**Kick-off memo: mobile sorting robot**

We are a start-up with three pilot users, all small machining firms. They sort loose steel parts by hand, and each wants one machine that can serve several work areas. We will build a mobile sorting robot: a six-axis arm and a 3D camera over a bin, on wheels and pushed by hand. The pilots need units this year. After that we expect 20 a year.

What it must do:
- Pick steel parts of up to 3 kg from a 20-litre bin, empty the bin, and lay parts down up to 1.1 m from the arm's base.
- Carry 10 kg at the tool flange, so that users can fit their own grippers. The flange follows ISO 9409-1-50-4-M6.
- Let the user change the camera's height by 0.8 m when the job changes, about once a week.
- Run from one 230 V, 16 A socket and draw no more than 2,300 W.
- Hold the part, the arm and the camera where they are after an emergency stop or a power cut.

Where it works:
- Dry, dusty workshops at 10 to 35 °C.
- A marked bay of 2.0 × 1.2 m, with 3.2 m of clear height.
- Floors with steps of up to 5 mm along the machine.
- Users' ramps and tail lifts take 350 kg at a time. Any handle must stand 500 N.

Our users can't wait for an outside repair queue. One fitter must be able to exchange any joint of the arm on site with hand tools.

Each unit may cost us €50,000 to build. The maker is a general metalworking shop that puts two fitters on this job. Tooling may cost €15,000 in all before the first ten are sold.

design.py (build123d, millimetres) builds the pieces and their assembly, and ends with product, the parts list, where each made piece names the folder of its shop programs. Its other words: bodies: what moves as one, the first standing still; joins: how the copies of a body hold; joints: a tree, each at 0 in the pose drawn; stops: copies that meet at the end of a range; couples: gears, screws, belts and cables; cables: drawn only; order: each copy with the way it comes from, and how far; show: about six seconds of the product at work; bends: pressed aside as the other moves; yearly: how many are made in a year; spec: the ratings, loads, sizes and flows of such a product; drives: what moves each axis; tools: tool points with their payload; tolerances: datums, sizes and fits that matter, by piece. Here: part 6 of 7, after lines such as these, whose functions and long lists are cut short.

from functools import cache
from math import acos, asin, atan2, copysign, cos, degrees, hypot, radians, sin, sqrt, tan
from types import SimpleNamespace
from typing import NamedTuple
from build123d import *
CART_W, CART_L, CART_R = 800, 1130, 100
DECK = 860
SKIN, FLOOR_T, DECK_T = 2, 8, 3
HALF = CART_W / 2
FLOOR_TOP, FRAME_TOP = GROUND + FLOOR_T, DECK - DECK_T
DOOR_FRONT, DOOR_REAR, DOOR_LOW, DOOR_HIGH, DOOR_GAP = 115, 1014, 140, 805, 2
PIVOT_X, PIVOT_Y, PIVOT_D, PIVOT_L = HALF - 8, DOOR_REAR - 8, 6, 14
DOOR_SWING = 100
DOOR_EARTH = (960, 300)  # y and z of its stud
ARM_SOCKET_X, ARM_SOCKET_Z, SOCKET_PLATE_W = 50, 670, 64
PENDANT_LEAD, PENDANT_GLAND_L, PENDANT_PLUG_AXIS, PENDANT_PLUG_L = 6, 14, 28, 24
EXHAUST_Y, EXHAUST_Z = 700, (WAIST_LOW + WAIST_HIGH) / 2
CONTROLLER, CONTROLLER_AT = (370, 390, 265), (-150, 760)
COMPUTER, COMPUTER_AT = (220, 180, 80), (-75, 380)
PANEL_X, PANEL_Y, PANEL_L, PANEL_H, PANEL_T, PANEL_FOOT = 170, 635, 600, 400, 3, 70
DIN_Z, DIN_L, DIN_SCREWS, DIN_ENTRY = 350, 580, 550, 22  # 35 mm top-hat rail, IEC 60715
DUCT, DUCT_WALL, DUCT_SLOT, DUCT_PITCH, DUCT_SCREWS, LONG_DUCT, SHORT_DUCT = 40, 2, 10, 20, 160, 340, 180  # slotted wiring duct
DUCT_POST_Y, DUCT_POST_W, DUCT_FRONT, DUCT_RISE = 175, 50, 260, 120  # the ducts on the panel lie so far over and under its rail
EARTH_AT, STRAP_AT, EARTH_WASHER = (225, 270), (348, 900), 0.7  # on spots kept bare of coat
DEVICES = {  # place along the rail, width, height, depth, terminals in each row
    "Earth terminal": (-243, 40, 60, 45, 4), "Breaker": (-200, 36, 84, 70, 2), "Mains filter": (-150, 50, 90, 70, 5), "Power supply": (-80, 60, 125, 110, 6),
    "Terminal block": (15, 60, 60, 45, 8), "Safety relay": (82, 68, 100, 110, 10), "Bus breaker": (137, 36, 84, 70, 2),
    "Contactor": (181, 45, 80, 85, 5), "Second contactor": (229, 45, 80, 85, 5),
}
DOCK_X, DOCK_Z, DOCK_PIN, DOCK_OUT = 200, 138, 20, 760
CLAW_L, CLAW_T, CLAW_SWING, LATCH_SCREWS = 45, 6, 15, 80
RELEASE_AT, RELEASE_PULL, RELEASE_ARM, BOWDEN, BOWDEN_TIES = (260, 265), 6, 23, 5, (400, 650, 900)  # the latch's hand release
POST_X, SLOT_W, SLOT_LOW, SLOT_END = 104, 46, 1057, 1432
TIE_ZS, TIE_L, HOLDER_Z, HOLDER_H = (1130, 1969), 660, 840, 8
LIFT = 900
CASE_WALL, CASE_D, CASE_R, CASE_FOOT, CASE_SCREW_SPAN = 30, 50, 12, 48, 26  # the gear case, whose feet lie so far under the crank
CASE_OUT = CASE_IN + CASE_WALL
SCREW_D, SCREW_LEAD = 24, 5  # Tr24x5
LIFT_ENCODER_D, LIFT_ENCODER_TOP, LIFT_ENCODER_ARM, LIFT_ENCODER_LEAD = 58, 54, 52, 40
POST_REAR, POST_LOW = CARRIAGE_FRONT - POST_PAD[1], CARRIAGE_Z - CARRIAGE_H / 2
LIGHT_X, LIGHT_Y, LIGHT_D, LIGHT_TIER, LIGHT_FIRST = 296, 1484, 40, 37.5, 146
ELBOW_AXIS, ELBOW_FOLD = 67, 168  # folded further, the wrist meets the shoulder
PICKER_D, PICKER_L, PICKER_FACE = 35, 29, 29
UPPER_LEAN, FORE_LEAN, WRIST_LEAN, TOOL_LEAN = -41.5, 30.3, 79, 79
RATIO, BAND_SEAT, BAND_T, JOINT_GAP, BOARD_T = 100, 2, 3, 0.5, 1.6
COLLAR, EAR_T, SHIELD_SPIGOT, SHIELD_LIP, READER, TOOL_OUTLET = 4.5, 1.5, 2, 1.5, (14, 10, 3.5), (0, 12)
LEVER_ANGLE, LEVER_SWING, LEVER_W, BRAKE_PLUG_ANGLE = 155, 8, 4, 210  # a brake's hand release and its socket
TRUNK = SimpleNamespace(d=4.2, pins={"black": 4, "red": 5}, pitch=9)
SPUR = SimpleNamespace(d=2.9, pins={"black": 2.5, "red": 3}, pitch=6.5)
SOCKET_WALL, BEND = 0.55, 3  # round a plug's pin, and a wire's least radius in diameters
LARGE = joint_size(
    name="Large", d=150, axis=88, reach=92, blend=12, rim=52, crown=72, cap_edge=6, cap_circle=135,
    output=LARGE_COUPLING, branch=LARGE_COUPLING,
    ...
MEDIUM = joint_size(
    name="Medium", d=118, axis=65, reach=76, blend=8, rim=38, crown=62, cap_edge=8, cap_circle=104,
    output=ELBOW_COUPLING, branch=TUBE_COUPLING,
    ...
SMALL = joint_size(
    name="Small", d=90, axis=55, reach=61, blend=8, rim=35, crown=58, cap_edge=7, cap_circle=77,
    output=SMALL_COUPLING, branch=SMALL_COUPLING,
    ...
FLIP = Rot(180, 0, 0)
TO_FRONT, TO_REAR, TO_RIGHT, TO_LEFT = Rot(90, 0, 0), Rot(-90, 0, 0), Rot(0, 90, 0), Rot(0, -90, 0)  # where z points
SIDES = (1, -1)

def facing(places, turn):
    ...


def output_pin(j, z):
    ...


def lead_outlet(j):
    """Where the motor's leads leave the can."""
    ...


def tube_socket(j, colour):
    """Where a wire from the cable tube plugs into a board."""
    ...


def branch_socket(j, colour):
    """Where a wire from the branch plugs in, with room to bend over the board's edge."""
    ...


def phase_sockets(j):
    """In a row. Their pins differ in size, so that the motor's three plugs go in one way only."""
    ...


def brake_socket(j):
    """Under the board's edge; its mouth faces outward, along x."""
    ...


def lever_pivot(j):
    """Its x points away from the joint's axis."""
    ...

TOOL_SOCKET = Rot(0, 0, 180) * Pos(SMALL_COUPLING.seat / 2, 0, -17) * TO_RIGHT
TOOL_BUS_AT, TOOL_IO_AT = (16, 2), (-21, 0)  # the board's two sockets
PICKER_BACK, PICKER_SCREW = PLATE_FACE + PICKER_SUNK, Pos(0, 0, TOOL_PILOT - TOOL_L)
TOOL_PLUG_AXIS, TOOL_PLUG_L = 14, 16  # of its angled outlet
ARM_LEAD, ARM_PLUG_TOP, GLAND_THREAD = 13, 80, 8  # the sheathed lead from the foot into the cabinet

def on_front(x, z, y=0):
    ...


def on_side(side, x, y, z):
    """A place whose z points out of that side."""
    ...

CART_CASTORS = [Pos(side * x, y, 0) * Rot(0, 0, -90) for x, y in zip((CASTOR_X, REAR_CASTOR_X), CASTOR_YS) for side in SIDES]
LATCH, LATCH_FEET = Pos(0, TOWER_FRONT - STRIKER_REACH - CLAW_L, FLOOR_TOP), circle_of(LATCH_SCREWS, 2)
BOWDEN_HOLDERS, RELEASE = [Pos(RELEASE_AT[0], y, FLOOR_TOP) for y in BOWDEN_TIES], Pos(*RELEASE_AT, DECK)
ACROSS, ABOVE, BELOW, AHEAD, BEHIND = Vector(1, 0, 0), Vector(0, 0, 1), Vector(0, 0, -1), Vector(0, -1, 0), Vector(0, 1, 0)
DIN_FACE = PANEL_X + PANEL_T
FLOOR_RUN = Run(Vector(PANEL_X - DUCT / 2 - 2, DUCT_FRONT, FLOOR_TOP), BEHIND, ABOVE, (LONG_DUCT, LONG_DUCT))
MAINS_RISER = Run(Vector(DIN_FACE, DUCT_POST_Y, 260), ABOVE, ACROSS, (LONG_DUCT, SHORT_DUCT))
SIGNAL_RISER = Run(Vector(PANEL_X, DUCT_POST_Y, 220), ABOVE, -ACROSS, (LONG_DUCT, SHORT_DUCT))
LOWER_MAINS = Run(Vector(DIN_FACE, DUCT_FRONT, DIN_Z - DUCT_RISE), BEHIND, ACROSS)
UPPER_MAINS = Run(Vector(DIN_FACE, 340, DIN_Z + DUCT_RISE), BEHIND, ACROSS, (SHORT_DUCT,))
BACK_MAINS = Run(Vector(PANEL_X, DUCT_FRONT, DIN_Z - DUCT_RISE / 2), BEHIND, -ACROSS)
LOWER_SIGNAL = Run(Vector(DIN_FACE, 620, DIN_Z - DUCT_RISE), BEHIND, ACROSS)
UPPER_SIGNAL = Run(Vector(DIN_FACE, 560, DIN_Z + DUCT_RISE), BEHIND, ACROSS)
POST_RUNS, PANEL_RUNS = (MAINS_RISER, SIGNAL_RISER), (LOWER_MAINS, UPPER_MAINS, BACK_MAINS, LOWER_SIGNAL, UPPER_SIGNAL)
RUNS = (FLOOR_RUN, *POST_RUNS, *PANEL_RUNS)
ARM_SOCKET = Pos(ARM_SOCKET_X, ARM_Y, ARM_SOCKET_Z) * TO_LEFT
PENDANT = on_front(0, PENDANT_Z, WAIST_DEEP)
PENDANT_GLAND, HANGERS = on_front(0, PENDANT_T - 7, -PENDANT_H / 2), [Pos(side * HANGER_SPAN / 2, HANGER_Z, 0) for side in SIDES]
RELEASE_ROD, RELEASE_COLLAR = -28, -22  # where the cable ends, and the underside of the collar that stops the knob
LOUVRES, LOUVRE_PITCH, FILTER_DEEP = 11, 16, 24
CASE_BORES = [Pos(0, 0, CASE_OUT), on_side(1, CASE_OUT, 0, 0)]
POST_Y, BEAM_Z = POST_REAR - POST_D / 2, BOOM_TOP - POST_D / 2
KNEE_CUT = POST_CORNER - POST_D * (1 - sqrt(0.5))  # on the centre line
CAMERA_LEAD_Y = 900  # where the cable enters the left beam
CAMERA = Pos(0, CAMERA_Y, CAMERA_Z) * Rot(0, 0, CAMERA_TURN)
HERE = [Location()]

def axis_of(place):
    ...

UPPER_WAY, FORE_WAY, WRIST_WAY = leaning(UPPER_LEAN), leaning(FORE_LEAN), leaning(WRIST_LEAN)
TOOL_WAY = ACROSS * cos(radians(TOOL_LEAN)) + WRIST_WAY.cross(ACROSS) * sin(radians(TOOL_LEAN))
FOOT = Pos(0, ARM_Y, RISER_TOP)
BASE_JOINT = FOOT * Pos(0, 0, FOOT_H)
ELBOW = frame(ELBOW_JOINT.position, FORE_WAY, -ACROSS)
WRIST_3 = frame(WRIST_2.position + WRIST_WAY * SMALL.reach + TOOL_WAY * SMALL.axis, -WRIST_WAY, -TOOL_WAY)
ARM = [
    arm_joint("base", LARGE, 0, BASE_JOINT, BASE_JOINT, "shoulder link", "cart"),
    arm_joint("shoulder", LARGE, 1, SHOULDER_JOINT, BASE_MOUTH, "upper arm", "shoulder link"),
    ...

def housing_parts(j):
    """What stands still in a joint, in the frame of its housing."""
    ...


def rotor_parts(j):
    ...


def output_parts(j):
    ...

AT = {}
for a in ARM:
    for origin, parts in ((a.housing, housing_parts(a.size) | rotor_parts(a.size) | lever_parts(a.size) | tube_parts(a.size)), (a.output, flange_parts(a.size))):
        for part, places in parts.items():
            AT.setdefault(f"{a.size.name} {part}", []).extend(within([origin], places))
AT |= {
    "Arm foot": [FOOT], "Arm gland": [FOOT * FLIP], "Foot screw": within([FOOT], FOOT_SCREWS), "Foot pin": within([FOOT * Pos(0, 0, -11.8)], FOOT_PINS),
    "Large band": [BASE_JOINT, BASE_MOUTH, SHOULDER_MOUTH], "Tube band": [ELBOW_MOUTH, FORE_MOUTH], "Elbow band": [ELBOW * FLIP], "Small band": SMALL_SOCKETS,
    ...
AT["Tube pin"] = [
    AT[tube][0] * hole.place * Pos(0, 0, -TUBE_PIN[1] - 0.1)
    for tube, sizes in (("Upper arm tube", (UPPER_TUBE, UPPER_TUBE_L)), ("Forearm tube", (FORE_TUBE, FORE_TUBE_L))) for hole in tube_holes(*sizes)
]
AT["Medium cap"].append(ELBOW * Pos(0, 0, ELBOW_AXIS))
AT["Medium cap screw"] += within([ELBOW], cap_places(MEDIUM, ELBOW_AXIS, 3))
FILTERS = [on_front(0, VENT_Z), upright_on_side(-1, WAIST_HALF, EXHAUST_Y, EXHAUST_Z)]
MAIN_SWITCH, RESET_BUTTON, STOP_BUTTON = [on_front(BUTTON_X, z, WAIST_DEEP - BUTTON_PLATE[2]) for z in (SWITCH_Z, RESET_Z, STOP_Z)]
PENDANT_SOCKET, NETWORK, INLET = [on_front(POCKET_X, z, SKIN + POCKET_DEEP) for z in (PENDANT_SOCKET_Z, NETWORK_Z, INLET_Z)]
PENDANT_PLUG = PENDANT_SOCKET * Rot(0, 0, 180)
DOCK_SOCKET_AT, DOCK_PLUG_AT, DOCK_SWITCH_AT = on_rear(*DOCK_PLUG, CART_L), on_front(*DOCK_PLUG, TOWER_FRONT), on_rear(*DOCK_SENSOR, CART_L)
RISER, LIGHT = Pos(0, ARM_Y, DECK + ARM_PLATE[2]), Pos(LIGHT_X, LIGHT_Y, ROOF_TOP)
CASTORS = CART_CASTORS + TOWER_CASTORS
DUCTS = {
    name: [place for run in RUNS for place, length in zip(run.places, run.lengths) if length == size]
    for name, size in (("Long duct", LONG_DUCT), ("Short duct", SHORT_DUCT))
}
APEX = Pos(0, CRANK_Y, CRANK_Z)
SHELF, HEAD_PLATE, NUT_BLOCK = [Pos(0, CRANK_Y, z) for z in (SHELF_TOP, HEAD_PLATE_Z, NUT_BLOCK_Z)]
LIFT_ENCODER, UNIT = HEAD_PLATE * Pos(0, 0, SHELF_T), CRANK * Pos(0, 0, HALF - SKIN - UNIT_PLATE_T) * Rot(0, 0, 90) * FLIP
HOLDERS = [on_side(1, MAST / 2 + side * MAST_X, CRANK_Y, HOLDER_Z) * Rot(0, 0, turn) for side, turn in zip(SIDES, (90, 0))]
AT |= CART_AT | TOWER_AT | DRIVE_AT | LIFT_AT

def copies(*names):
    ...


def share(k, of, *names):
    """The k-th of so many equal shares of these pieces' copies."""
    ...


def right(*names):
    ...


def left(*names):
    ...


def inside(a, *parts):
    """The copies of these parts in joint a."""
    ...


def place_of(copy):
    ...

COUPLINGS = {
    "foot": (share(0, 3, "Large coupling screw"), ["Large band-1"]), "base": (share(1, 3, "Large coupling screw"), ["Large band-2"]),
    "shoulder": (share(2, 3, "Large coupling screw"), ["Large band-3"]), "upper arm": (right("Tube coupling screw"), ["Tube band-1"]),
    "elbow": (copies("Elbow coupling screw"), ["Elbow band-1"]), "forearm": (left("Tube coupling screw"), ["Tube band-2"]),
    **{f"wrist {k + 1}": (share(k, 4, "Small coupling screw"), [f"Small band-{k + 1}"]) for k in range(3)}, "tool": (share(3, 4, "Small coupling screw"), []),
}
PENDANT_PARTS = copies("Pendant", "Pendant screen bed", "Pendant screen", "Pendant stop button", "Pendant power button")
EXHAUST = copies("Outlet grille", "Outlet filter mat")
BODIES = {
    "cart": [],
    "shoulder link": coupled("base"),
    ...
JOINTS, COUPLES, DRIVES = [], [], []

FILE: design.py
for a in ARM:
    j, at, axis = a.size, a.housing.position, axis_of(a.housing)
    BODIES[a.carrier] += inside(a, *housing_parts(j))
    BODIES[a.driven] += inside(a, *output_parts(j))
    BODIES[f"{a.name} rotor"] = inside(a, *rotor_parts(j))
    BODIES[f"{a.name} brake lever"], pivot = inside(a, "brake lever"), a.housing * lever_pivot(j)
    # The large joints ride on their own output; the others carry theirs.
    parent, child, sense, spline = (a.driven, a.carrier, 1, "flexspline") if j is LARGE else (a.carrier, a.driven, -1, "circular spline")
    # The elbow's gear turns 360 each way like the others; its range here ends where the links meet
    travel = [UPPER_LEAN - FORE_LEAN + k * ELBOW_FOLD for k in (-1, 1)] if a.name == "elbow" else [-360, 360]
    JOINTS += [
        {"name": a.name, "type": "hinge", "on": parent, "moves": child, "at": at, "axis": axis * sense, "range": travel},
        {"name": f"{a.name} rotor", "type": "hinge", "on": a.carrier, "moves": f"{a.name} rotor", "at": at, "axis": -axis},
        {
            "name": f"{a.name} brake release", "type": "hinge", "on": a.carrier, "moves": f"{a.name} brake lever", "at": pivot.position,
            "axis": axis_of(pivot * TO_FRONT), "range": [0, LEVER_SWING], "holds_by": inside(a, "brake", "brake lever"),
        },
    ]
    COUPLES.append({"follows": f"{a.name} rotor", "drive": a.name, "ratio": RATIO, "between": inside(a, "wave generator", spline), "unit": True})
    DRIVES.append({"joint": a.name, "by": inside(a, "stator", "rotor"), "rated": j.rated, "peak": j.peak, "speed": j.speed, "brake": True})

JOINTS += [
    # The tower rolls away on its castors once the latch is open
    {
        "name": "dock", "type": "slide", "on": "cart", "moves": "tower", "at": [DOCK_X, CART_L, DOCK_Z], "axis": [0, 1, 0], "range": [0, DOCK_OUT],
        "comes_out": True, "after": {"dock release": RELEASE_PULL},
    },
    {
        "name": "dock latch", "type": "hinge", "on": "cart", "moves": "dock claw", "at": place_of("Dock claw-1").position, "axis": [0, 0, -1],
        "range": [0, CLAW_SWING], "holds_by": ["Dock latch-1", "Dock claw-1"],
    },
    {"name": "dock release", "type": "slide", "on": "cart", "moves": "release knob", "at": RELEASE.position, "axis": [0, 0, 1], "range": [0, RELEASE_PULL]},
    {"name": "pendant", "type": "slide", "on": "cart", "moves": "pendant", "at": PENDANT.position, "axis": [0, -1, 0], "range": [0, 200], "loose": True},
    {"name": "crank", "type": "hinge", "on": "tower", "moves": "crank", "at": APEX.position, "axis": [1, 0, 0], "range": [0, 360 * LIFT / SCREW_LEAD]},
    {"name": "lift screw", "type": "hinge", "on": "tower", "moves": "lift screw", "at": APEX.position, "axis": [0, 0, 1]},
    {
        "name": "lift", "type": "slide", "on": "tower", "moves": "camera carriage", "at": NUT_BLOCK.position, "axis": [0, 0, 1], "range": [-LIFT, 0],
        "holds_by": ["Lead screw-1", "Lead nut-1"],
    },
]
JOINTS += [
    {"name": f"swivel {k}", "type": "hinge", "on": "cart" if at in CART_CASTORS else "tower", "moves": f"castor {k}", "at": at.position, "axis": [0, 0, 1]}
    for k, at in enumerate(CASTORS, 1)
]
COUPLES += [
    {"follows": "dock latch", "drive": "dock release", "ratio": CLAW_SWING / RELEASE_PULL, "cable": True},
    {"follows": "lift screw", "drive": "crank", "ratio": -1, "between": copies("Mitre gear")},
    {"follows": "lift", "drive": "lift screw", "ratio": SCREW_LEAD / 360, "between": ["Lead nut-1", "Lead screw-1"], "unit": True, "left": True},
]
STOPS = [{"joint": "lift", "at": at, "between": ["Nut block-1", stop]} for at, stop in ((-LIFT, "Buffer-1"), (0, "Buffer-3"))]
STOPS.append({"joint": "dock", "at": 0, "between": ["Dock pin-1", "Dock bush-1"]})
STOPS += [{"joint": "dock release", "at": at, "between": ["Release knob-1", "Release sleeve-1"]} for at in (0, RELEASE_PULL)]
for k, (hand, side) in enumerate(zip(("right", "left"), SIDES), 1):
    JOINTS += [
        {
            "name": f"{hand} door", "type": "hinge", "on": "cart", "moves": f"{hand} door", "at": [side * PIVOT_X, PIVOT_Y, DOOR_LOW], "axis": [0, 0, side],
            "range": [0, DOOR_SWING], "after": {"dock release": RELEASE_PULL, "dock": DOCK_OUT, f"{hand} lock": 90},
        },
        {"name": f"{hand} lock", "type": "hinge", "on": f"{hand} door", "moves": f"{hand} tongue", "at": place_of(f"Lock tongue-{k}").position, "axis": [1, 0, 0],
         "range": [0, 90], "holds_by": [f"Door lock-{k}", f"Lock tongue-{k}"]},
    ]
    STOPS.append({"joint": f"{hand} door", "at": 0, "between": [f"Door leaf-{k}", f"Door stop-{k}"]})
    STOPS.append({"joint": f"{hand} door", "at": DOOR_SWING, "between": [f"Door stay-{k}", f"Stay peg-{k}"]})


# ---------------------------------------------------------------- joins
def join(how, firsts, seconds):
    """Pairs the two lists off; the shorter one is shared out over the longer."""
    count = max(len(firsts), len(seconds))
    return [[firsts[k * len(firsts) // count], seconds[k * len(seconds) // count], how] for k in range(count)]


def joined(how, *pairs):
    return [link for first, second in pairs for link in join(how, copies(first), copies(second))]


JOINS = (
    joined(  # MIG fillets on the frames, stitched and ground TIG seams on the skins
        "weld", ("Frame upright", "Cart floor"), ("Frame side", "Deck"), ("Front skin", "Cart floor"), ("Rear skin", "Cart floor"), ("Rear skin", "Deck"),
        ("Top band", "Deck"), ("Upper ledge", "Top band"), ("Upper ledge", "Waist band"), ("Lower ledge", "Front skin"),
        ("Lower ledge", "Waist band"),
        ("Pocket wall", "Front skin"), ("Pocket back", "Pocket wall"), ("Door stop", "Front skin"), ("Dock bush", "Rear skin"),
        ("Recess rim", "Door leaf"), ("Door lug", "Door leaf"), ("Plinth skirt", "Plinth top"), ("Plinth post", "Plinth top"),
        ("Bin end", "Bin trough"), ("Push bar rose", "Push bar"),
        ("Base cross tube", "Tower floor"), ("Base tube", "Tower floor"), ("Base tube", "Base cross tube"), ("Mast", "Base tube"), ("Shelf", "Mast"),
        ("Lower housing", "Tower floor"), ("Housing lid", "Lower housing"), ("Tower roof", "Tower cover"),
        ("Tower bar backing", "Lower housing"), ("Crank bearing plate", "Lower housing"), ("Cover rib", "Tower cover"), ("Cross rib", "Tower cover"), ("Cover rib", "Cross rib"),
        ("Roof rib", "Tower roof"),
        ("Leg rim", "Leg plate"), ("Leg pad", "Leg plate"), ("Leg nut", "Leg rim"), ("Leg nut", "Leg plate"),
        ("Front skin", "Rear skin"), ("Top band", "Rear skin"), ("Push bar backing", "Top band"), ("Push bar backing", "Deck"),
        ("Door stay", "Door leaf"), ("Stay peg", "Frame side"), ("Socket plate", "Arm bar"), ("Duct post", "Cart floor"),
        ("Post knee", "Post"), ("Post pad", "Post"),
    )
    + join("weld", ["Frame upright-1", "Frame upright-3", "Frame upright-2", "Frame upright-4"], copies("Frame side"))
    + [[cross, side, "weld"] for cross in copies("Frame cross tube", "Arm bar") for side in copies("Frame side")]
    + join("weld", copies("Frame lug"), ["Front skin-1", "Top band-1"] * 2)
    + join("weld", copies("Right recess panel", "Left recess panel"), copies("Recess rim"))
    + [[tie, mast, "weld"] for tie in copies("Mast tie") for mast in copies("Mast")]
    + [["Head pad-1", "Mast tie-2", "weld"], ["Duct post-1", "Arm bar-2", "weld"]]
    + join("weld", copies("Right leg skin", "Left leg skin"), copies("Leg rim"))
    + join("weld", copies("Right leg skin", "Left leg skin"), copies("Band lip"))
    + join("weld", copies("Right beam", "Left beam"), copies("Post knee"))
    + [[cross, beam, "weld"] for cross in copies("Boom nose", "Boom tie", "Camera plate") for beam in copies("Right beam", "Left beam")]
    + joined(
        "glue", ("Mat", "Deck"), ("Mat border", "Deck"), ("Slot lip", "Tower cover"), ("Slot lip", "Tower roof"),
        ("Shoulder tube end", "Upper arm tube"), ("Upper tube end", "Upper arm tube"), ("Forearm tube end", "Forearm tube"),
        ("Wrist tube end", "Forearm tube"), ("Leg edging", "Leg rim"),
    )
    + joined("press", ("Lock stud", "Door leaf"), ("Hinge pin", "Frame lug"), ("Foot pin", "Riser"), ("Gear pin", "Mitre gear"), ("Wheel key", "Crank shaft"))
    + joined("press", ("Earth stud", "Door leaf"), ("Device rail nut", "Electrical panel"), ("Hatch nut", "Lower housing"), ("Pendant nut", "Waist band"))
    + joined("press", ("Riser pin", "Arm plate"), ("Tool pin", "Tool plate"), ("Rear panel nut", "Tower cover"))
    + joined("solder", ("Tool board spacer", "Tool board"))
    + join("press", copies("Tube pin"), copies("Shoulder tube end", "Upper tube end", "Forearm tube end", "Wrist tube end"))
    + join("press", copies("Bush"), ["Gear case-1"] * 4 + ["Head plate-1"])
    # The bands hold by being stretched
    + join("press", copies("Large band"), ["Arm foot-1", *copies("Large housing")]) + join("press", copies("Small band"), copies("Small housing"))
    + join("press", copies("Tube band", "Elbow band"), ["Medium housing-1", "Elbow housing-1", "Elbow housing-1"])
    + join("clamp", copies(*DEVICES), ["Device rail-1"]) + joined("clamp", ("Long duct lid", "Long duct"), ("Short duct lid", "Short duct"))
    + join("snap", copies("Inlet grille", "Outlet grille"), ["Front skin-1", "Left recess panel-1"])
    + [["Bin trough-1", "Mat-1", "rests"]]
)
for a in ARM:
    JOINS += (
        join("glue", inside(a, "stator"), inside(a, "motor can"))
        + join("glue", inside(a, "rotor", "tube bearing outer ring"), inside(a, "rotor shaft"))
        + join("press", inside(a, "output pin"), inside(a, "output flange"))
        + join("solder", inside(a, "encoder reader"), inside(a, "driver board"))
        + join("press", inside(a, "wave generator", "bearing inner ring"), inside(a, "rotor shaft"))
        + join("glue", inside(a, "cable tube", "lead sleeve"), inside(a, "output flange", "motor can"))
        + join("glue", inside(a, "bearing outer ring"), inside(a, "motor can", "end shield"))  # it sets under the wave washer's preload
    )


# ---------------------------------------------------------------- order of assembly
def put(names, way=None, travel=60):
    """One step. A name without a number stands for all its copies."""
    names = [names] if isinstance(names, str) else names
    names = [copy for name in names for copy in (copies(name) if name in AT else [name])]
    return [{"put": names} if way is None else {"put": names, "from": way, "travel": travel}]


def along(names, *moves):
    return [{**put(names)[0], "path": list(moves)}]


def drive(names, travel=30, *way_out):
    """Screws, nuts and pins come along their own axes; those that point the same way go in one step.
    Inside a housing, further moves lead out of it."""
    ways = {}
    for copy in put(names)[0]["put"]:
        ways.setdefault(tuple(round(v, 6) + 0 for v in axis_of(place_of(copy))), []).append(copy)
    return [step for way, alike in ways.items() for step in (along(alike, Vector(way) * travel, *way_out) if way_out else put(alike, way, travel))]


def group(name, steps):
    return [{"group": name, "steps": steps}]


def built(name, steps, way, travel):
    return group(name, steps) + put(f"@{name}", way, travel)


def joint_steps(a):
    """The motor is built in its can, and the cam is pressed on with the shaft's rear end on the anvil.
    The can goes into the housing with its leads and their plugs in the notch, and the gear slides over the cam."""
    back, part = axis_of(a.housing), lambda *names: inside(a, *names)
    front, rear = [[outer, inner] for outer, inner in zip(part("bearing outer ring"), part("bearing inner ring"))]
    motor = (
        put(part("motor can")) + drive(part("lead sleeve"), 15) + put(front, back) + put(part("stator", "windings", "rotor"), back, 70)
        + put(part("rotor shaft"), back, 110)
        + put(rear, back) + put(part("wave washer"), back) + put(part("end shield"), back) + drive(part("shield screw"))
        + put(part("wave generator"), -back, 40)
        + put(part("brake", "brake disc", "brake lever"), back) + drive(part("standoff")) + put(part("motor encoder ring"), back)
        + drive(part("motor ring screw"), 60) + put(part("tube bearing outer ring", "tube bearing inner ring"), back)
    )
    output = put(part("output flange")) + put(part("cable tube", "output pin"), back) + [{"put": part("wiper ring"), "in_place": "opened"}]
    board = put(part("driver board")) + put(part("encoder reader"), -back, 10)
    return (
        put(part("housing")) + built(f"{a.name} motor", motor, -back, 130)
        + put(part("flexspline", "circular spline", "output bearing rollers"), -back) + drive(part("gear screw"))
        + built(f"{a.name} output", output, -back, 130) + drive(part("output screw")) + put(part("output encoder ring"), back, 80)
        + drive(part("output ring screw"), 80) + built(f"{a.name} board", board, back, 80) + drive(part("board screw"))
    )


def couple_up(name):
    screws, bands = COUPLINGS[name]
    return drive(screws) + [{"put": [one], "in_place": "opened"} for one in bands]


def fit_joint(a, way, name):
    return built(f"{a.name} joint", joint_steps(a), way, 40) + couple_up(name)


def fit_tube(tube, ends, pins, way, name):
    steps = put(tube) + put(ends[0], -way) + put(ends[1], way) + drive(pins)
    return built(f"{tube.lower()} with ends", steps, way, 40) + couple_up(name)


TOOL_END_ORDER = (
    put("Tool flange") + drive("Tool socket") + built("tool board", put("Tool board") + put("Tool board spacer", TOOL_WAY, 10), -TOOL_WAY, 40)
    + drive("Tool board screw")
)
ARM_ORDER = (
    drive("Foot pin") + built("foot", put("Arm foot") + drive("Arm gland"), ABOVE, 60) + drive("Foot screw")
    + fit_joint(ARM[0], ABOVE, "foot") + fit_joint(ARM[1], ACROSS, "base")
    + fit_tube("Upper arm tube", ("Shoulder tube end", "Upper tube end"), share(0, 2, "Tube pin"), UPPER_WAY, "shoulder")
    + fit_joint(ARM[2], UPPER_WAY, "upper arm")
    + put("Elbow housing", -ACROSS) + couple_up("elbow")
    + fit_tube("Forearm tube", ("Forearm tube end", "Wrist tube end"), share(1, 2, "Tube pin"), FORE_WAY, "forearm")
    + fit_joint(ARM[3], FORE_WAY, "wrist 1") + fit_joint(ARM[4], ACROSS, "wrist 2") + fit_joint(ARM[5], WRIST_WAY, "wrist 3")
    + built("tool end", TOOL_END_ORDER, TOOL_WAY, 40) + couple_up("tool")
    # The caps go on when all the wires are plugged in.
    + drive(["Large cap", "Medium cap", "Small cap"], 60) + drive(["Large cap screw", "Medium cap screw", "Small cap screw"])
    + built("picker", put("Tool plate") + drive("Tool pin") + put("Picking magnet", TOOL_WAY) + drive("Picking magnet screw"), TOOL_WAY, 40)
    + drive(["Tool plate screw", "Tool plug"], 60)
)


def hang_door(name, half, side, panel):
    """A door is offered up standing open, with the hook of its stay behind the peg, and swung shut."""
    inward = ACROSS * -side
    steps = put(half("Door leaf")) + put(half("Lock stud", "Earth stud"), -inward) + put(half("Recess rim", "Door lug", "Door stay"), inward) + put(panel, inward)
    steps += put(half("Door earth lug"), inward) + drive(half("Earth nut"))
    swing = {"at": [side * PIVOT_X, PIVOT_Y, DOOR_LOW], "axis": [0, 0, side], "angle": 90}
    return group(name, steps) + [{"put": [f"@{name}"], "turn": swing, "path": [AHEAD * 45, inward * -250]}]


def pin_door(k, side):
    inward = ACROSS * -side
    out = lambda copy, risen=0: (Vector(0, EXHAUST_Y - place_of(copy).position.Y, EXHAUST_Z - place_of(copy).position.Z - risen), ACROSS * -800)
    ways, lock = zip(share(k, 2, "Hinge pin"), (BELOW, ABOVE), (300, 0)), share(k, 2, "Door lock", "Lock tongue")
    return (
        [step for pin, way, up in ways for step in along(pin, way * 16, inward * 22, way * -50 + ABOVE * up, inward * 78, *out(pin, up))]
        + along(lock, inward * 25, BEHIND * 80, inward * 100, AHEAD * 80, *out(lock[0]))
        + [step for nut in share(k, 2, "Lock nut") for step in along(nut, inward * 100, *out(nut))]
    )


def fit_castors(*numbers):
    """Each bolt is slid in from the side, over the castor's shell, and turned with an open spanner."""
    steps = []
    for k in numbers:
        steps += put(share(k, 6, "Castor plate", "Castor"), BELOW)
        for bolt in share(k, 6, "Castor bolt"):
            way = place_of(bolt).position - CASTORS[k].position
            steps += along(bolt, BELOW * 17, Vector(way.X, way.Y, 0) * 2, BELOW * 100)
    return steps


def in_run(run, *names):
    """The copies of these pieces that belong to a row of ducts."""
    at = [place.position for place in run.places + facing(run.screws, Pos(0, 0, DUCT_WALL))]
    return [copy for copy in copies(*names) if place_of(copy).position in at]


def fit_ducts(run, *way_out):
    ducts = [step for duct in in_run(run, *DUCTS) for step in along(duct, run.lid * 10, *way_out)]
    return ducts + drive(in_run(run, "Duct screw"), DUCT + 10, *way_out)


def fit_lids(run, *way_out):
    return [step for lid in in_run(run, "Long duct lid", "Short duct lid") for step in along(lid, run.lid * 10, *way_out)]


def leg_steps(half, side, skin):
    out = ACROSS * side
    return (
        put(half("Leg plate")) + put(half("Leg pad"), -out) + put(half("Leg rim"), out) + put(half("Leg nut"), out) + put(skin, out, 500)
        + put(half("Band lip"), -out, 500) + put(half("Leg edging"), out) + put(half("Leg castor"), BELOW)
    )


CABINET_ORDER = (
    put("Cart floor") + put("Frame upright", ABOVE) + put("Frame side", ABOVE) + put(["Frame cross tube", "Arm bar"], ABOVE) + put("Stay peg", BELOW)
    + put("Duct post", ACROSS) + put("Socket plate", BELOW)
    + built(
        "front wall",
        put("Waist band") + drive("Pendant nut") + put("Lower ledge", AHEAD, 150) + put("Upper ledge", AHEAD, 150) + put("Front skin", AHEAD, 150)
        + put("Top band", AHEAD, 150)
        + put("Push bar backing", BEHIND) + put("Pocket wall", BEHIND) + put("Pocket back", BEHIND)
        + put(right("Frame lug", "Door stop"), -ACROSS) + put(left("Frame lug", "Door stop"), ACROSS),
        AHEAD, 1100,
    )
    + built("rear wall", put("Rear skin") + put("Dock bush", BEHIND), BEHIND, 150) + put("Deck", ABOVE)
)
OUT, INTO_CART, PAST_POST = ACROSS * 800, BEHIND * 260, BEHIND * 55  # what is fitted inside comes through a door's opening
CART_ORDER = (
    CABINET_ORDER + fit_castors(0, 1, 2, 3) + drive("Arm socket", 50, INTO_CART, -OUT) + drive("Socket nut-3", 50, INTO_CART, OUT)
    + drive("Dock guide") + drive("Guide screw") + drive("Guide nut", 30, ABOVE * 100, OUT * 1.2)
    + drive(["Dock socket", "Dock socket insert", "Dock switch"], 50) + drive(["Dock socket nut", "Dock switch nut"], 300, OUT)
    + along(["Dock latch", "Dock claw"], ABOVE * 60, -INTO_CART, OUT) + drive("Latch screw", 300, -INTO_CART, OUT)
    + drive(["Release sleeve", "Release knob"], 50) + drive("Release nut", 300, OUT) + drive("Bowden holder", 60, OUT)
    + put("Button plate", AHEAD) + put(["Main switch", "Main switch knob"], AHEAD, 80) + put(["Reset button", "Reset button cap"], AHEAD, 80)
    + put(["Emergency stop button", "Emergency stop head"], AHEAD, 80) + put(["Pendant socket", "Network socket", "Mains inlet"], AHEAD, 80)
    + drive("Pendant socket nut", 300, OUT) + drive(copies("Panel nut")[:4] + ["Socket nut-1"], 300, OUT)
    + drive("Pendant magnet") + drive("Pendant screw") + put(PENDANT_PARTS, AHEAD) + drive("Pendant plug", 50)
    + put(["Inlet grille", "Inlet filter mat", "Fan"], AHEAD, 100)
    + built("push bar", put(right("Push bar")) + put(right("Push bar rose"), BEHIND), AHEAD, 60)
    + drive(right("Push bar screw"), 130, BELOW * 300, INTO_CART, OUT)
    + built("arm mount", put("Arm plate") + drive("Riser pin") + put("Riser", ABOVE) + drive("Riser screw"), ABOVE, 60) + drive("Arm plate screw", 50)
    + built("plinth", put("Plinth top") + put(["Plinth skirt", "Plinth post"], BELOW), ABOVE, 200) + drive("Plinth screw", 350, INTO_CART, OUT)
    + fit_ducts(FLOOR_RUN, ABOVE * 50, OUT) + fit_ducts(MAINS_RISER, OUT) + fit_ducts(SIGNAL_RISER, PAST_POST, OUT)
    + along("Arm controller", ABOVE * 50, -OUT) + along("Vision computer", ABOVE * 50, -OUT)
    + group(
        "panel",
        put("Electrical panel") + drive("Device rail nut") + put("Device rail", ACROSS) + drive("Device rail screw")
        + [step for name in DEVICES for step in put(name, BEHIND, DIN_L)] + [step for run in PANEL_RUNS for step in fit_ducts(run)],
    )
    + along("@panel", ABOVE * 50, OUT)
    + [step for some in (right("Earth washer"), "Earth lug", left("Earth washer")) for step in along(some, ABOVE * 450, OUT)]
    + drive("Floor screw", 450, OUT) + put(["Mat", "Mat border"], ABOVE)
)
CLOSING_ORDER = (  # with the arm on and all the wires laid
    drive("Arm plug", 50, INTO_CART, -OUT)
    + fit_lids(FLOOR_RUN, ACROSS * -60, ABOVE * 450, OUT) + fit_lids(BACK_MAINS, ABOVE * 300, OUT) + fit_lids(SIGNAL_RISER, PAST_POST, OUT)
    + [step for run in RUNS if run.lid == ACROSS for step in fit_lids(run, OUT)]
    + hang_door("right door", right, 1, "Right recess panel") + pin_door(0, 1) + hang_door("left door", left, -1, "Left recess panel")
    + pin_door(1, -1)
    + put(EXHAUST, -ACROSS)
)
BOOM_ORDER = (
    put("Right beam") + put(right("Post knee"), BEHIND) + put(right("Post"), BELOW) + put(["Boom tie", "Camera plate"], -ACROSS)
    + put("Left beam", -ACROSS) + put(left("Post knee"), BEHIND) + put(left("Post"), BELOW) + put("Boom nose", AHEAD) + put("Post pad", BEHIND)
    + put("Post sleeve", BELOW, 800) + drive("Sleeve screw") + drive("Boom grommet", 20)
    + built("camera", put(["Projector", "Camera hub", "Camera leg", "Camera head"]) + put("Camera bar", ABOVE) + drive("Camera screw"), BELOW, 60)
    + drive("Camera plate screw")
)
UP_AND_OUT = ABOVE * 2000  # through the opening in the lid


def fit_gear(half, drop):
    """A mitre gear goes into the case from the front, with its shims stuck on by grease."""
    gear = half("Mitre gear")[0]
    return group(gear.lower(), put(gear) + drive(half("Gear shim"))) + along(f"@{gear.lower()}", BELOW * drop, AHEAD * 120, UP_AND_OUT)


TOWER_ORDER = (
    put("Tower floor") + put("Base cross tube", ABOVE) + put("Base tube", ABOVE) + put("Mast", ABOVE) + put("Mast tie", BEHIND)
    + put("Head pad", ABOVE)
    + put("Shelf", AHEAD, 100)
    + built("housing", put("Lower housing") + drive("Hatch nut") + put("Tower bar backing", AHEAD), ABOVE, 2100)
    + put("Crank bearing plate", ABOVE, 250) + put("Housing lid", ABOVE, 1350) + fit_castors(4, 5)
    + drive(["Dock pin", "Dock striker"]) + drive("Striker screw")
    + drive("Dock plug", 50) + drive("Socket nut-2", 120, UP_AND_OUT) + drive("Cable holder", 20, AHEAD * 120, UP_AND_OUT)
    + built("right leg", leg_steps(right, 1, "Right leg skin"), ACROSS, 500) + built("left leg", leg_steps(left, -1, "Left leg skin"), -ACROSS, 500)
    + [step for screw in copies("Leg screw") for step in drive(screw, 150, BEHIND * (1300 - place_of(screw).position.Y), UP_AND_OUT)]
    + built("tower push bar", put(left("Push bar")) + put(left("Push bar rose"), AHEAD), BEHIND, 60)
    + drive(left("Push bar screw"), 310, UP_AND_OUT)
    + built("gear case", put("Gear case") + drive(copies("Bush")[:4], 20) + drive(right("Buffer")), ABOVE, 200)
    + drive("Case washer", 60, AHEAD * 120, UP_AND_OUT) + drive("Case screw", 60, AHEAD * 120, UP_AND_OUT) + drive("Screw shim")
    + drive(["Crank bearing", "Crank bearing ring"], 100, AHEAD * 150, UP_AND_OUT) + drive("Crank bearing screw", 100, AHEAD * 150, UP_AND_OUT)
    + put(["Lead screw", "Lead nut"], ABOVE, 1250) + put("Nut block", ABOVE, 250) + drive("Lead nut screw")
    + built("screw head", put("Head plate") + drive(["Bush-5", "Buffer-3", "Buffer-4"]), ABOVE, 200) + drive("Head plate screw")
    + put(["Lift encoder", "Lift encoder hub"], ABOVE, 200) + drive("Lift encoder screw", 200) + drive("Hub screw", 300)
    + fit_gear(right, 35) + drive("Gear pin-1", 120, UP_AND_OUT) + fit_gear(left, 15)
    + built("crank", put("Crank shaft") + put("Wheel key", BELOW, 10), ACROSS, 480) + drive("Gear pin-2", 120, UP_AND_OUT)
    + drive("Crank bearing grub", 60, ACROSS * -100, AHEAD * 150, UP_AND_OUT)
    + put(["Lift rail-1", "Rail block-1", "Rail block-3"], AHEAD) + put(["Lift rail-2", "Rail block-2", "Rail block-4"], AHEAD) + drive("Rail screw")
    + put("Carriage plate", AHEAD) + drive(["Block screw", "Nut block screw"])
    + built(
        "cover",
        put("Tower cover") + drive("Rear panel nut", 30, ABOVE * 700) + along("Cross rib", BEHIND * 60, BELOW * 200) + put("Cover rib", BEHIND, 400)
        + built("roof", put("Tower roof") + put("Roof rib", BELOW), ABOVE, 150) + along("Slot lip", (BEHIND + BELOW) * 20, BEHIND * 25, BELOW * 1400)
        + put(["Stack light", "Stack light collar", "Green lamp", "Blue lamp", "Amber lamp"], ABOVE) + drive("Panel nut-5"),
        ABOVE, 1350,
    )
    + drive("Cover screw") + built("boom", BOOM_ORDER, ABOVE, 600) + drive("Post screw") + put(["Rear panel", "Hatch"], BEHIND)
    + drive(["Rear panel screw", "Hatch screw"])
    + put(["Wheel hub", "Handwheel", "Handwheel grip"], ACROSS) + drive("Wheel washer") + drive("Wheel screw") + drive("Wheel grub", 120)
)
ORDER = (
    CART_ORDER + ARM_ORDER + CLOSING_ORDER + group("tower", TOWER_ORDER)
    + [{**put("@tower", BEHIND, DOCK_OUT)[0], "aside": {"Dock claw-1": [9, 0, 0]}}]
    + built("bin", put("Bin trough") + put("Bin end-1", ACROSS) + put("Bin end-2", -ACROSS), ABOVE, 100)
)


# ---------------------------------------------------------------- cables
CAN, WIRE, MAINS, SHEATH, CORE = 2.4, 2.9, 3.4, 4.8, 1.6  # a twisted pair, 2.5 mm2 for 24 V and for mains and earth, sheathed signal cables, 1 mm2
FINE = 1  # 0.14 mm2 (AWG 26), which the crimps of JST PH and GH plugs take
BUS = {"red": (0.52, 0.42), "black": (-0.52, 0.42), "white": (0, -0.58)}  # the place of each in a cable tube, in diameters of the pair
COIL_PITCH, TOOL_PITCH, PLUG_H = 2, 1.25, 5  # between the poles of a JST PH and of a GH plug, and the height of an angled plug's lead over a board


def on(body, origin, *points):
    return [(body, (origin * Pos(*point)).position) for point in points]


def cable(d, colour, corners, bend=None):
    """Runs straight from corner to corner, and round each of them."""
    points = [point for _, point in corners]
    ways = [(b - a).normalized() for a, b in zip(points, points[1:])]
    through = [[corners[0][0], points[0], ways[0]]]
    for (body, point), before, after in zip(corners[1:], ways, ways[1:]):
        reach = (bend or BEND * d) * tan(radians(before.get_angle(after)) / 2)
        through += [[body, point - before * reach, before], [body, point + after * reach, after]] if reach > 0.3 else [[body, point, after]]
    through.append([corners[-1][0], points[-1], ways[-1]])
    return {"d": d, "finish": f"{colour} rubber", "through": through}


def in_tube(bus, colour):
    return [share * bus.d for share in BUS[colour]]


def over_the_board(j, socket, x, y, heights):
    """From a socket up, across, and to where it goes down again."""
    top = j.board + BOARD_T
    return (*socket, top), (*socket, top + heights[0]), (x, y, top + heights[1])


def down_the_tube(a, colour, beyond):
    """From the board through the hollow shaft to the face of the output flange. `beyond` is its place there."""
    j, (x, y) = a.size, in_tube(a.size.tube_bus, colour)
    return on(a.carrier, a.housing, *over_the_board(j, tube_socket(j, colour), x, y, j.tube_h), (x, y, j.encoder - 4)) + [(a.driven, beyond)]


def out_of_branch(a, colour):
    """From the board down past the motor, to the middle of the branch's mouth."""
    j, socket = a.size, branch_socket(a.size, colour)
    (z, y), r = in_tube(j.branch_bus, colour), j.passage
    over = over_the_board(j, socket, sqrt(r * r - socket[1] ** 2), socket[1], [j.branch_h] * 2)
    return on(a.carrier, a.housing, *over, (r, y, j.axis + z), (j.reach, y, j.axis + z))


def bus_wires(colour):
    """The bus goes from board to board, as loose, finely stranded wires in silicone. A full turn draws 1 mm from their loops over the board.
    Their single plugs, 7 across on the thick wires and 5 on the thin, and the CAN plug of 5.8 x 4.5, pass the cable tubes one after the other."""
    base, shoulder, elbow, wrist_1, wrist_2, wrist_3 = ARM
    branch = lambda a: out_of_branch(a, colour)
    onward = lambda a, b: down_the_tube(a, colour, branch(b)[-1][1]) + branch(b)[-2::-1]
    (u, v), (x, y) = in_tube(SPUR, colour), in_tube(TRUNK, colour)
    turn = on("forearm", ELBOW, (u, v, 0), (u, v, ELBOW_AXIS - u), (MEDIUM.reach, v, ELBOW_AXIS - u))
    supply = down_the_tube(base, colour, (BASE_JOINT * Pos(x, y, -LARGE.web)).position) + on("cart", FOOT, (x, y, GLAND_THREAD))
    thick = supply, onward(shoulder, base), branch(shoulder) + branch(elbow)[::-1]
    thin = down_the_tube(elbow, colour, turn[0][1]) + turn[1:] + branch(wrist_1)[::-1], onward(wrist_1, wrist_2), onward(wrist_2, wrist_3)
    return [cable(CAN if colour == "white" else bus.d, colour, corners) for bus, runs in ((TRUNK, thick), (SPUR, thin)) for corners in runs]


def arm_lead():
    """The first length of the bus runs on in a sheath, from the gland under the foot to the plug in the cabinet."""
    bow = on("cart", ARM_SOCKET, (110, 0, ARM_SOCKET_X), (110, 0, ARM_PLUG_TOP + 90), (0, 0, ARM_PLUG_TOP + 90), (0, 0, ARM_PLUG_TOP))
    return cable(ARM_LEAD, "black", on("cart", FOOT, (0, 0, GLAND_THREAD)) + bow, 4 * ARM_LEAD)


def tool_wire(colour):
    """A fused branch of the bus feeds the tool board. It lies in half a turn over it, which winds and unwinds with wrist 3."""
    j, (u, v), (x, y), thin = SMALL, in_tube(SPUR, colour), TOOL_BUS_AT, colour != "white"
    start = (TOOL_OUTLET[0] + copysign(TOOL_PITCH / 2, u), TOOL_OUTLET[1]) if thin else j.can_at
    down = on(ARM[5].carrier, WRIST_3, *over_the_board(j, start, u, v, j.tube_h), (u, v, j.encoder - 4))
    turn = on("tool", WRIST_3, (u, v, 0), (u, v, -11), (u, -17 - u, -11), (x + u, -17 - u, -11), (x + u, y - 3, -15.6))
    return cable(FINE if thin else CAN, colour, down + turn)


def tool_leads():
    """From the tool board to its socket, and from the plug there to the picking magnet."""
    x, _, z = TOOL_SOCKET.position
    out, level = x - TOOL_PLUG_AXIS, PICKER_BACK - 11
    return [
        cable(3, "grey", on("tool", WRIST_3, (TOOL_IO_AT[0] - 3, 0, z + 1.4), (x + 9, 0, z + 1))),
        cable(3.5, "black", on("tool", WRIST_3, (out, 0, z - TOOL_PLUG_L), (out, 0, level), (-PICKER_D / 2, 0, level))),
    ]


def joint_leads(a):
    """The motor's three phases, of 2.5 mm2 (1 mm2 in the wrists) in PTFE, go round the can and over the board's edge to angled plugs.
    Both ends of the brake's coil go in a loop to one plug under the board."""
    j, (r, _, z), level = a.size, lead_outlet(a.size).position, a.size.board + BOARD_T + PLUG_H
    beside = lambda angle, height: (j.passage * cos(radians(angle)), j.passage * sin(radians(angle)), height)
    leads = []
    for k, (x, y) in enumerate(phase_sockets(j), -1):
        end = -degrees(acos(x / j.passage))
        rise = [beside(-25, (z + j.brake) / 2 + 4 + k * j.lead), beside(-50, j.board - 6 + 2 * k * j.lead)]
        rise += [beside(end / 2 - 25, level - 4 + k * j.lead)] if k < 1 else []
        way = (j.stator / 2 - 2.2, k * j.lead, z), (r + 9.6, k * j.lead, z), *rise, beside(end, level), (x, y, level)
        leads.append(cable(j.lead, "yellow", on(a.carrier, a.housing, *way)))
    low, back = j.brake + j.brake_l - 3 - j.board, j.brake_d / 2 - hypot(*tuple(brake_socket(j).position)[:2])
    for y in (COIL_PITCH / 2, -COIL_PITCH / 2):
        leads.append(cable(FINE, "blue", on(a.carrier, a.housing * brake_socket(j), (back, y, low), (12, y, low), (12, y, -3), (4, y, -3))))
    return leads


def terminal(name, row, k):
    """The k-th terminal in the top (1) or the bottom (-1) of a device; z points out of it."""
    at, w, h, _, ways = DEVICES[name]
    return Pos(DIN_FACE + DIN_ENTRY, PANEL_Y + at + w / ways * (k - (ways - 1) / 2), DIN_Z + row * (h / 2 - 4)) * Rot(90 - 90 * row, 0, 0)


def upper(name, *numbers):
    return [terminal(name, 1, k) for k in numbers]


def lower(name, *numbers):
    return [terminal(name, -1, k) for k in numbers]

def socket_of(size, at, k):
    return on_side(1, at[0] + size[0] / 2 + 6, at[1] + size[1] / 6 * (k - 2.5), FLOOR_TOP + size[2] / 2)


def back_of(place, length, x=0, y=0):
    return place * Pos(x, y, -length) * FLIP


def poles(place, count=2, pitch=4):
    return [place * Pos(pitch * (k - (count - 1) / 2), 0, 0) for k in range(count)]


def lane(k):
    """Each wire keeps a place of its own in a duct, whichever way that runs."""
    a, b = k % 5, k // 5 % 5
    return Vector(a - 2, b - 2, (a + b) % 5 - 2) * 5


def into_duct(d, start, run, offset):
    """Out of a terminal and, if a row of ducts is given, through its nearest slot to the wire's lane."""
    way = [start.position, start.position + axis_of(start) * 5 * d]
    if run:
        away, side = start.position - run.start, run.way.cross(run.lid)
        slot = min(max(away.dot(run.way) // DUCT_PITCH, 0), sum(run.lengths) // DUCT_PITCH - 1) + 0.5
        middle = run.start + run.way * slot * DUCT_PITCH + run.lid * (DUCT / 2 + offset.dot(run.lid))
        way += [middle + side * copysign(DUCT / 2 + 2.5 * d + 3, away.dot(side)), middle + side * offset.dot(side)]
    return way


def loom(*circuits):
    """Wires in the ducts. A circuit is a size, colours, terminals and their duct, the corners between ducts, and the last duct and its terminals."""
    wires = []
    for d, colours, starts, first, corners, last, ends in circuits:
        for colour, start, end in zip(colours.split(), starts, ends):
            offset = lane(len(wires))
            way = into_duct(d, start, first, offset) + [corner + offset for corner in corners] + into_duct(d, end, last, offset)[::-1]
            wires.append(cable(d, colour, [("cart", point) for point in way]))
    return wires


def in_line(run, y):
    """The point at y on the middle line of a level row of ducts."""
    return run.start + run.lid * DUCT / 2 + run.way * (y - run.start.Y)


CONTROLLER_SOCKETS, COMPUTER_SOCKETS = [[socket_of(*unit, k) for k in range(6)] for unit in ((CONTROLLER, CONTROLLER_AT), (COMPUTER, COMPUTER_AT))]


def mains_wires():
    foot, turn = [in_line(LOWER_MAINS, DUCT_POST_Y)], [in_line(run, DUCT_FRONT - 30) for run in (LOWER_MAINS, BACK_MAINS)]
    live, earth, low, high, riser = "brown blue", "Earth terminal", LOWER_MAINS, UPPER_MAINS, MAINS_RISER
    lug, controller = AT["Earth lug"][0] * on_front(0, 3, -20), poles(CONTROLLER_SOCKETS[0], 3, 5)
    return loom(
        (MAINS, "green", [back_of(INLET, 36, 0, -7)], None, foot, low, lower(earth, 0)),
        (MAINS, live, poles(back_of(INLET, 36, 0, 7), 2, 12), None, foot, riser, poles(back_of(MAIN_SWITCH, 50, 0, -10), 2, 12)),
        (MAINS, live, poles(back_of(MAIN_SWITCH, 50, 0, 5), 2, 12), riser, foot, low, lower("Breaker", 0, 1)),
        (MAINS, live, upper("Breaker", 0, 1), high, [], high, upper("Mains filter", 2, 3)),
        (MAINS, live, lower("Mains filter", 3, 4), low, [], low, lower("Power supply", 3, 4)),
        (MAINS, live + " green", lower("Mains filter", 0, 1) + lower(earth, 2), low, turn, BACK_MAINS, controller),
        (MAINS, "green", [lug], None, turn[:1], low, lower(earth, 1)),
        (MAINS, "green", upper(earth, 3), high, [], high, upper("Mains filter", 0)),
        (MAINS, "green", lower(earth, 3), low, [], low, lower("Power supply", 2)),
    )


def low_voltage_wires():
    controller, computer, floor, low, high, riser = CONTROLLER_SOCKETS, COMPUTER_SOCKETS, FLOOR_RUN, LOWER_SIGNAL, UPPER_SIGNAL, SIGNAL_RISER
    rear = LOWER_SIGNAL.start.Y + LONG_DUCT + 28
    up, down, front = in_line(low, rear), in_line(floor, rear), in_line(floor, DUCT_POST_Y)
    fan, latch = back_of(FILTERS[0], FILTER_DEEP + 40, 30, -59), poles(LATCH * on_front(0, DUCT / 2, -33), 3, 8)
    arm, dock = poles(back_of(ARM_SOCKET, 30), 3, 8), poles(back_of(DOCK_SOCKET_AT, 30, 0, 5), 2, 12)
    dc, block, relay, breaker, first, second = "red black", "Terminal block", "Safety relay", "Bus breaker", "Contactor", "Second contactor"
    return loom(
        (SHEATH, "black", computer[5:], floor, [down], None, latch[:1]),
        (SHEATH, "grey black", computer[1:3], floor, [down], None, dock),
        (SHEATH, "grey", controller[1:2], floor, [], floor, computer[3:4]),
        (SHEATH, "grey", computer[:1], floor, [front], riser, [back_of(NETWORK, 30)]),
        (SHEATH, "black", controller[2:3], floor, [front], riser, [back_of(PENDANT_SOCKET, 18)]),
        (CAN, "white", controller[3:4], floor, [front], riser, arm[1:2]),
        (TRUNK.d, dc, poles(controller[4], 2, 8), floor, [down, up], low, lower(breaker, 0) + lower(first, 4)),
        (TRUNK.d, dc, lower(second, 3, 4), low, [up, down, front], riser, arm[::2]),
        (SHEATH, "yellow", lower(relay, 9), low, [up, down], floor, controller[5:]),
        (CORE, "yellow " * 4, lower(relay, 0, 1, 2, 3), low, [up, down, front], riser, poles(back_of(STOP_BUTTON, 45), 4)),
        (CORE, "yellow " * 2, lower(relay, 4, 5), low, [up, down, front], riser, poles(back_of(RESET_BUTTON, 45))),
        (WIRE, dc, lower(block, 0, 1), low, [up, down], floor, poles(computer[4])),
        (CORE, dc, lower(block, 2, 3), low, [up, down, front], riser, poles(fan, 2, 2)),
        (WIRE, dc, lower(block, 4, 5), low, [up], None, poles(back_of(DOCK_SOCKET_AT, 30, 0, -8))),
        (CORE, dc, lower(block, 6, 7), low, [up, down], None, latch[1:]),
        (SHEATH, "yellow", lower(relay, 7), low, [up], None, [back_of(DOCK_SWITCH_AT, 40)]),
        (TRUNK.d, "red", lower(breaker, 1), low, [], low, lower(first, 3)),
        (CORE, "yellow", lower(first, 2), low, [], low, lower(second, 2)),
        (TRUNK.d, dc, upper(first, 3, 4), high, [], high, upper(second, 3, 4)),
        (WIRE, dc, upper("Power supply", 4, 5), high, [], high, upper(block, 0, 1)),
        (CORE, dc, upper(block, 5, 6), high, [], high, upper(relay, 0, 1)),
        (CORE, "yellow " * 6, upper(relay, 4, 5, 6, 7, 8, 9), high, [], high, upper(first, 0, 1, 2) + upper(second, 0, 1, 2)),
    )


def door_earth(hand, lug, floor_lug):
    """A strap with a loop beside the hinge."""
    door = on(f"{hand} door", lug, (0, -20, 3), (0, -60, 3), (0, -60, HALF - SKIN - STRAP_AT[0]))
    return cable(MAINS, "green", door + on("cart", floor_lug, (0, STRAP_AT[1] - DOOR_EARTH[0], 3), (0, -20, 3)))


def pendant_lead():
    """It hangs outside, between the pendant's gland and a screwed plug. To teach at the bin, an extension lead is plugged in."""
    start = on("pendant", PENDANT * PENDANT_GLAND, (0, 0, PENDANT_GLAND_L), (0, 0, 70))
    bow = on("cart", PENDANT_PLUG * Pos(PENDANT_PLUG_L, 0, PENDANT_PLUG_AXIS), (180, 35, 90), (70, 0, 0), (0, 0, 0))
    return cable(PENDANT_LEAD, "black", start + bow, 10 * PENDANT_LEAD)


def release_cable():
    """From the claw along the floor, where it is tied, and up to the knob."""
    x, y, level = RELEASE_AT[0], LATCH.position.Y + RELEASE_ARM, FLOOR_TOP + HOLDER_H
    floor = on("cart", HERE[0], (LATCH_SCREWS, y, DOCK_Z), (x, y, level), (*RELEASE_AT, level), (*RELEASE_AT, DECK - 50))
    return cable(BOWDEN, "black", on("dock claw", AT["Dock claw"][0], (16, RELEASE_ARM, 0)) + floor + on("release knob", RELEASE, (0, 0, RELEASE_ROD)), 80)


def cart_cables():
    straps = [door_earth(*parts) for parts in zip(("right", "left"), AT["Door earth lug"], AT["Earth lug"][1:])]
    return mains_wires() + straps + low_voltage_wires() + [pendant_lead(), release_cable()]


def tower_cables():
    """Each is tied to a mast. The camera's hangs in a loop, which deepens as the boom sinks, and goes up the left post."""
    plug, post = [back_of(DOCK_PLUG_AT, 30, x) for x in (7, -7, 0)], Pos(-POST_X, POST_Y, 0)
    beam, (light_tie, camera_tie) = CAMERA_LEAD_Y, [Pos((holder * Pos(0, 0, HOLDER_H)).position) for holder in HOLDERS]
    loop = on("tower", camera_tie, (40, -122, -540), (40, 90, -540), (0, 90, 0), (0, -50, 0), (0, -50, -140)) + on("tower", post, (0, 0, HOLDER_Z - 140))
    boom = (
        on("camera carriage", post, (0, 0, POST_LOW - 40), (0, 0, BEAM_Z - KNEE_CUT), (0, -KNEE_CUT, BEAM_Z))
        + on("camera carriage", Pos(0, beam, BEAM_Z), (-POST_X - 6, 60, 0), (-POST_X - 6, 0, 0), (-20, 0, 0), (-20, 0, -164))
        + on("camera carriage", CAMERA, (40, 96, 68), (40, 66, 68))
    )
    mast = on("tower", light_tie, (0, 0, -400), (0, 0, 20)) + on("tower", Pos(LIGHT_X, 0, 0), (0, 1370, 920), (0, 1370, 2060), (0, LIGHT_Y, 2160))
    level = LIFT_ENCODER.position.Z + LIFT_ENCODER_LEAD
    beside = on("tower", light_tie, (10, 0, -410), (10, 0, 10)) + on("tower", Pos(LIGHT_X + SHEATH, 0, 0), (0, 1374, 915), (0, 1374, level), (-40, 1480, level))
    encoder = on("tower", LIFT_ENCODER * Pos(0, 0, LIFT_ENCODER_LEAD), (140, 58, 0), (90, 0, 0), (LIFT_ENCODER_D / 2 + 12, 0, 0))
    return [
        cable(SHEATH, "black", on("tower", plug[2], (0, 0, 0), (0, 0, 190)) + beside + encoder),
        cable(6, "black", on("tower", plug[1], (0, 0, 0), (0, 0, 130)) + loop + boom, 20),
        cable(SHEATH, "black", on("tower", plug[0], (0, 0, 0), (0, 0, 200)) + mast + on("tower", LIGHT, (0, 0, -14))),
    ]


CABLES = [wire for colour in BUS for wire in (*bus_wires(colour), tool_wire(colour))] + [wire for a in ARM for wire in joint_leads(a)]
CABLES += [arm_lead()] + tool_leads() + cart_cables() + tower_cables()


def pose(*angles):
    return dict(zip([a.name for a in ARM], angles))


OVER_BIN, IN_BIN = pose(10, -60, 59, 108, 11, -180), pose(10, -86, 58, 133, 11, -180)
OVER_TRAY, ON_TRAY = pose(105, -67, 48, 104, 11, 180), pose(105, -84, 48, 121, 11, 180)
# The dowel of an output flange is placed from its pilot, and the crank's bore in the gear case from the screw's.
TOLERANCES = {
    f"{j.name} output flange": {
        "general": "ISO 2768-mK", "datums": [[0, j.tube, 0], [0, 0, COLLAR / 2]],
        "features": [{"at": output_pin(j, -j.web / 2).position, "size": "H7", "position": 0.02}],
    }
    for j in (LARGE, MEDIUM, SMALL)
} | {
    "Gear case": {
        "general": "ISO 2768-mK", "datums": [[CASE_OUT - CASE_WALL / 2, 0, -CASE_FOOT], [0, 0, CASE_OUT - CASE_WALL / 2]],
        "features": [{"at": (bore * Pos(0, 0, -CASE_WALL / 2)).position, "size": "H7", "position": 0.05} for bore in CASE_BORES],
    }
}
SHOW = [
    {"move": {"crank": 7200}, "seconds": 1, "steady": True}, {"move": OVER_BIN, "seconds": 1.1}, {"move": IN_BIN, "seconds": 0.5},
    {"move": OVER_BIN, "seconds": 0.5}, {"move": {"wrist 2": 46}, "seconds": 0.5}, {"move": OVER_TRAY, "seconds": 2}, {"move": ON_TRAY, "seconds": 0.4},
    {"move": pose(0, 0, 0, 0, 0, 0), "seconds": 1.2},
]
